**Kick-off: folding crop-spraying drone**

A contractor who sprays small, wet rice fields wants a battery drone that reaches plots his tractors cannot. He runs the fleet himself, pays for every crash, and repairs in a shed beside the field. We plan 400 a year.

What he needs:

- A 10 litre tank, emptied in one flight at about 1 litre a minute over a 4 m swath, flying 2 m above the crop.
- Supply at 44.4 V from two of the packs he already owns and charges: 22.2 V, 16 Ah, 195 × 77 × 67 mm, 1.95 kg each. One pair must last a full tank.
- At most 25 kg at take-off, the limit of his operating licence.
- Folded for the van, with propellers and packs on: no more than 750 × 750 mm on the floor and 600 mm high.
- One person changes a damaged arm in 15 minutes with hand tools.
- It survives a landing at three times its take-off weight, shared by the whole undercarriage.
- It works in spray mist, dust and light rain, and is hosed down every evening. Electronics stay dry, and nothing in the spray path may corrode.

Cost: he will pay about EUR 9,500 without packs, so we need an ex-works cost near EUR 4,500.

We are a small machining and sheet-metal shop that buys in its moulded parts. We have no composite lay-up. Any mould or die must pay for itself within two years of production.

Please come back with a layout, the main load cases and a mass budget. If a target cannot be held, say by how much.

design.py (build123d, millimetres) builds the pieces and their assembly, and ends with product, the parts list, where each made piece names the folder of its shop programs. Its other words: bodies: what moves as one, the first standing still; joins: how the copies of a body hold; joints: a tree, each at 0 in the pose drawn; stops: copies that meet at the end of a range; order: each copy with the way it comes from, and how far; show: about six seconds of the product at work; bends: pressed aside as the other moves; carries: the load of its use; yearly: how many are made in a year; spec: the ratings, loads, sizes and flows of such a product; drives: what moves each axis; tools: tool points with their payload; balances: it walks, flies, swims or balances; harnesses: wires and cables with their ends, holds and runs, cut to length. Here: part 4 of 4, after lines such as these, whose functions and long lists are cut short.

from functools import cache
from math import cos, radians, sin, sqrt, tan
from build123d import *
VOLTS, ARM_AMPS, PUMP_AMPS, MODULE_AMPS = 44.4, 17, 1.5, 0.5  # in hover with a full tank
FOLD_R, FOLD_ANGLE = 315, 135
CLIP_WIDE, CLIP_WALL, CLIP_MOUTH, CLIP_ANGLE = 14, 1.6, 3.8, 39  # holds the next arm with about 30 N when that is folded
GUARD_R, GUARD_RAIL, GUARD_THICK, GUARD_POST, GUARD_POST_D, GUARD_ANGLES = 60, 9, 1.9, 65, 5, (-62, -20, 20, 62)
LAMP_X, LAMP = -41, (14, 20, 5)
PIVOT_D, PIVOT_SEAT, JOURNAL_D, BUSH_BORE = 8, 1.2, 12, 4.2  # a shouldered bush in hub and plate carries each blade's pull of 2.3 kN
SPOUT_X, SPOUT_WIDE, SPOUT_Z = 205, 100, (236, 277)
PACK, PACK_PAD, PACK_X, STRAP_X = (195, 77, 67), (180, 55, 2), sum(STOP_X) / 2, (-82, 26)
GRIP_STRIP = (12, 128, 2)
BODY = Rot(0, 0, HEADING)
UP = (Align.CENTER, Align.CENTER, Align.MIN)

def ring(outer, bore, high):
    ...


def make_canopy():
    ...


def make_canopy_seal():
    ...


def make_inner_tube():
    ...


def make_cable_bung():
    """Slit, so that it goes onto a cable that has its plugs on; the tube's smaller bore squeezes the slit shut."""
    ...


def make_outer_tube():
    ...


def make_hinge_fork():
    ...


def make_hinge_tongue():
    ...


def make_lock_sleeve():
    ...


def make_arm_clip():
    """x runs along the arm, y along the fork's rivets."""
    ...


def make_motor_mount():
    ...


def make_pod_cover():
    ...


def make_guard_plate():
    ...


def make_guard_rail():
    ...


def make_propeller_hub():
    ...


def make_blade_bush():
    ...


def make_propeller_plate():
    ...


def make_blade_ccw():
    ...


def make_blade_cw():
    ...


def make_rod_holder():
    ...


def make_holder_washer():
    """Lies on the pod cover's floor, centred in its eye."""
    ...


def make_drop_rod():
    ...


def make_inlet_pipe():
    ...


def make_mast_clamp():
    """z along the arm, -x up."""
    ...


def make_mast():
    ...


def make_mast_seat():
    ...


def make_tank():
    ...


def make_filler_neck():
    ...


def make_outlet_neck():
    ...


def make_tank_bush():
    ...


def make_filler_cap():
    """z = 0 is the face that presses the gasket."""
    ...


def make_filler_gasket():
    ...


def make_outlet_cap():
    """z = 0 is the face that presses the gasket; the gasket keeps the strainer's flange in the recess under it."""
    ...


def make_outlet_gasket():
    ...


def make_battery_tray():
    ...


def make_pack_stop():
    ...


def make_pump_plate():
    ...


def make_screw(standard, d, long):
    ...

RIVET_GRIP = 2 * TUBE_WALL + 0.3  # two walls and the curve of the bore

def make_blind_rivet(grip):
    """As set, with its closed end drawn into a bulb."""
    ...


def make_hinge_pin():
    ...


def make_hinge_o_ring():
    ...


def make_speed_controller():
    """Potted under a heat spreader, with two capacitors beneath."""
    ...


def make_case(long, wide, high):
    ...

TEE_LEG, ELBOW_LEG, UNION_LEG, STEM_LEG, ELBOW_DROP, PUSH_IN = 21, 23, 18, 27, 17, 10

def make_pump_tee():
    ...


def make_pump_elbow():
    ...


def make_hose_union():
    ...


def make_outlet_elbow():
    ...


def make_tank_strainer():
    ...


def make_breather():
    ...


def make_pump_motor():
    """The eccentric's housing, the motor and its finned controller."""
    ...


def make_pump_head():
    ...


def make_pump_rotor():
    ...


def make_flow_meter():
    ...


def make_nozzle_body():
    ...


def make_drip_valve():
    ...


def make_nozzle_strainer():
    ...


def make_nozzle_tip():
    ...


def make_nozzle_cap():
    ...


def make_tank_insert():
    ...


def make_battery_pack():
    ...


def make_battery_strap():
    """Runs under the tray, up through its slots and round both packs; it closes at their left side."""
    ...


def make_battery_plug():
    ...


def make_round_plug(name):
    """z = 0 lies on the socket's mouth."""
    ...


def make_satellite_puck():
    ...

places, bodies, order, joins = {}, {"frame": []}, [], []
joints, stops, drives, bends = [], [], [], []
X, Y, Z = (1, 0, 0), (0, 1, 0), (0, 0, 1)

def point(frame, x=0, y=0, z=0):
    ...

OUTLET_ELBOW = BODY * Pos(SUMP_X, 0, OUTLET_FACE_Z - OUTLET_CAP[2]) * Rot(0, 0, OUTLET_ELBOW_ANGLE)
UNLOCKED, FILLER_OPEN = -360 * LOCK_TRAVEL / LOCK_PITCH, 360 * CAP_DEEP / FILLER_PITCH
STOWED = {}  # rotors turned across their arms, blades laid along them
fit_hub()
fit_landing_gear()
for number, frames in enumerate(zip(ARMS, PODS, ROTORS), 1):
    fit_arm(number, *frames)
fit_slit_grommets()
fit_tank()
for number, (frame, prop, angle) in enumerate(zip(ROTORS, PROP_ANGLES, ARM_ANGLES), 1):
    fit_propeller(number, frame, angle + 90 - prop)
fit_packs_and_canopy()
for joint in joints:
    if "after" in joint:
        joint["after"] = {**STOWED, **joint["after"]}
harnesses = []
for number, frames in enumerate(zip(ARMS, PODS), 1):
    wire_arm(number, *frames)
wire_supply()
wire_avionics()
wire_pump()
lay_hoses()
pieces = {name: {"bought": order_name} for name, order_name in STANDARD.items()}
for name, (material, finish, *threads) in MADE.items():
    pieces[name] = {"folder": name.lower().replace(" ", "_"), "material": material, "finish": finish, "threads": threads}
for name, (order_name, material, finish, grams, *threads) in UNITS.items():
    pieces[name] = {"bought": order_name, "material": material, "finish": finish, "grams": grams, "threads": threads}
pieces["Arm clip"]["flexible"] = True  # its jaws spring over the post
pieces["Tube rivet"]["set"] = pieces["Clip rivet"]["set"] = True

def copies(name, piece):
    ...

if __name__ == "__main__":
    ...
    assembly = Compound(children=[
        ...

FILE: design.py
        *copies("Motor mount", make_motor_mount()),  # Motor mount
        *copies("Button M4x10", make_screw("ISO7380", 4, 10)),  # Button M4x10
        *copies("Speed controller", make_speed_controller()),  # Speed controller
        *copies("Hinge fork", make_hinge_fork()),  # Hinge fork
        *copies("Hinge tongue", make_hinge_tongue()),  # Hinge tongue
        *copies("Hinge O-ring", make_hinge_o_ring()),  # Hinge O-ring
        *copies("Hinge pin", make_hinge_pin()),  # Hinge pin
        *copies("Lock sleeve", make_lock_sleeve()),  # Lock sleeve
        *copies("Inner tube", make_inner_tube()),  # Inner tube
        *copies("Cable bung", make_cable_bung()),  # Cable bung
        *copies("Arm clip", make_arm_clip()),  # Arm clip
        *copies("Clip rivet", make_blind_rivet(RIVET_GRIP + CLIP_WALL)),  # Clip rivet
        *copies("Tube rivet", make_blind_rivet(RIVET_GRIP)),  # Tube rivet
        *copies("Outer tube", make_outer_tube()),  # Outer tube
        *copies("Guard plate", make_guard_plate()),  # Guard plate
        *copies("Guard post", ring(GUARD_POST_D, 3, GUARD_POST)),  # Guard post
        *copies("Guard rail", make_guard_rail()),  # Guard rail
        *copies("Red lamp", make_case(*LAMP)),  # Red lamp
        *copies("Rod holder", make_rod_holder()),  # Rod holder
        *copies("Inlet pipe", make_inlet_pipe()),  # Inlet pipe
        *copies("Hose union", make_hose_union()),  # Hose union
        *copies("Drop rod", make_drop_rod()),  # Drop rod
        *copies("Nozzle body", make_nozzle_body()),  # Nozzle body
        *copies("Drip valve", make_drip_valve()),  # Drip valve
        *copies("Nozzle strainer", make_nozzle_strainer()),  # Nozzle strainer
        *copies("Nozzle tip", make_nozzle_tip()),  # Nozzle tip
        *copies("Nozzle cap", make_nozzle_cap()),  # Nozzle cap
        *copies("Pod cover", make_pod_cover()),  # Pod cover
        *copies("Holder washer", make_holder_washer()),  # Holder washer
        *copies("Button M6x16", make_screw("ISO7380", 6, 16)),  # Button M6x16
        *copies("Button M4x30", make_screw("ISO7380", 4, 30)),  # Button M4x30
        *copies("Mast clamp", make_mast_clamp()),  # Mast clamp
        *copies("Mast", make_mast()),  # Mast
        *copies("Mast seat", make_mast_seat()),  # Mast seat
        *copies("Satellite puck", make_satellite_puck()),  # Satellite puck
        *copies("Cap screw M5x50", make_screw("ISO4762", 5, 50)),  # Cap screw M5x50
        *copies("Green lamp", make_case(*LAMP)),  # Green lamp
        *copies("Tank", make_tank()),  # Tank
        *copies("Filler neck", make_filler_neck()),  # Filler neck
        *copies("Outlet neck", make_outlet_neck()),  # Outlet neck
        *copies("Tank insert", make_tank_insert()),  # Tank insert
        *copies("Battery tray", make_battery_tray()),  # Battery tray
        *copies("Pack stop", make_pack_stop()),  # Pack stop
        *copies("Grip strip", Box(*GRIP_STRIP, align=UP)),  # Grip strip
        *copies("Outlet cap", make_outlet_cap()),  # Outlet cap
        *copies("Tank strainer", make_tank_strainer()),  # Tank strainer
        *copies("Outlet gasket", make_outlet_gasket()),  # Outlet gasket
        *copies("Outlet elbow", make_outlet_elbow()),  # Outlet elbow
        *copies("Pump plate", make_pump_plate()),  # Pump plate

        *copies("Flow meter", make_flow_meter()),  # Flow meter
        *copies("Pump motor", make_pump_motor()),  # Pump motor
        *copies("Pump head", make_pump_head()),  # Pump head
        *copies("Pump rotor", make_pump_rotor()),  # Pump rotor
        *copies("Pump elbow", make_pump_elbow()),  # Pump elbow
        *copies("Pump tee", make_pump_tee()),  # Pump tee
        *copies("Tank bush", make_tank_bush()),  # Tank bush
        *copies("Cap screw M6x50", make_screw("ISO4762", 6, 50)),  # Cap screw M6x50
        *copies("Pump plug", make_round_plug("Pump")),  # Pump plug
        *copies("Meter plug", make_round_plug("Meter")),  # Meter plug
        *copies("Filler cap", make_filler_cap()),  # Filler cap
        *copies("Filler gasket", make_filler_gasket()),  # Filler gasket
        *copies("Breather", make_breather()),  # Breather
        *copies("Propeller hub", make_propeller_hub()),  # Propeller hub
        *copies("Blade bush", make_blade_bush()),  # Blade bush
        *copies("Blade washer", ring(24, JOURNAL_D + 0.2, 0.5)),  # Blade washer
        *copies("Blade CCW", make_blade_ccw()),  # Blade CCW
        *copies("Wave spring", ring(20, JOURNAL_D + 0.5, 0.7)),  # Wave spring
        *copies("Propeller plate", make_propeller_plate()),  # Propeller plate
        *copies("Washer M4", ring(9, 4.3, 0.8)),  # Washer M4
        *copies("Button M4x20", make_screw("ISO7380", 4, 20)),  # Button M4x20
        *copies("Cap screw M3x25", make_screw("ISO4762", 3, 25)),  # Cap screw M3x25
        *copies("Blade CW", make_blade_cw()),  # Blade CW
        *copies("Battery pack", make_battery_pack()),  # Battery pack
        *copies("Pack pad", make_case(*PACK_PAD)),  # Pack pad
        *copies("Battery strap", make_battery_strap()),  # Battery strap
        *copies("Battery plug", make_battery_plug()),  # Battery plug
        *copies("Canopy", make_canopy()),  # Canopy
        *copies("Canopy seal", make_canopy_seal()),  # Canopy seal
        *copies("Sealing washer", ring(6, 3, 1)),  # Sealing washer
    ])

SPINS = [f"rotor {n}" for n in (1, 2, 3, 4)]
product = {
    "name": "Folding four-rotor crop sprayer, 10 litres",
    "yearly": 400,
    "pieces": pieces, "bodies": bodies, "joins": joins, "joints": joints, "stops": stops, "bends": bends, "drives": drives,
    "order": order, "harnesses": harnesses,
    "balances": True,
    "tools": [{"on": "Tank-1", "at": [0, 0, 195], "payload_kg": 10}],
    "carries": [{"on": ["Tank-1"], "newtons": 100}],
    "show": [
        {"move": {"filler": FILLER_OPEN}, "seconds": 0.5},
        {"move": {"filler": 0}, "seconds": 0.5},
        {"move": {**{spin: 2160 for spin in SPINS}, "pump": 2160}, "seconds": 3, "steady": True},
        {"move": {spin: 2160 + STOWED[spin] for spin in SPINS}, "seconds": 0.6},
        {"move": {**{name: angle for name, angle in STOWED.items() if name not in SPINS}, **{f"lock {n}": UNLOCKED for n in (1, 2, 3, 4)}}, "seconds": 1.2},
        {"move": {f"fold {n}": FOLD_ANGLE for n in (1, 2, 3, 4)}, "seconds": 1.6},
    ],
    "spec": {
        "grams": 14400, "volts": VOLTS,
        "loads": [{"in": "Tank-1", "bar": 0.02}, {"in": "Drop rod-1", "bar": 4.5},  # the tank is vented; the pump's bypass opens at 0.45 MPa
                  {"on": "Motor mount-1", "newtons": 150, "way": Z}],  # a rotor's peak thrust on full packs; at 44.4 V it gives about 115 N
        "flows": [{"of": "water", "bar": 0.02, "in": point(BODY, SPOUT_X, 0, SPOUT_Z[1] + 5), "out": point(OUTLET_ELBOW, 9, 0, -ELBOW_DROP), "bore": 2}],
    },
}
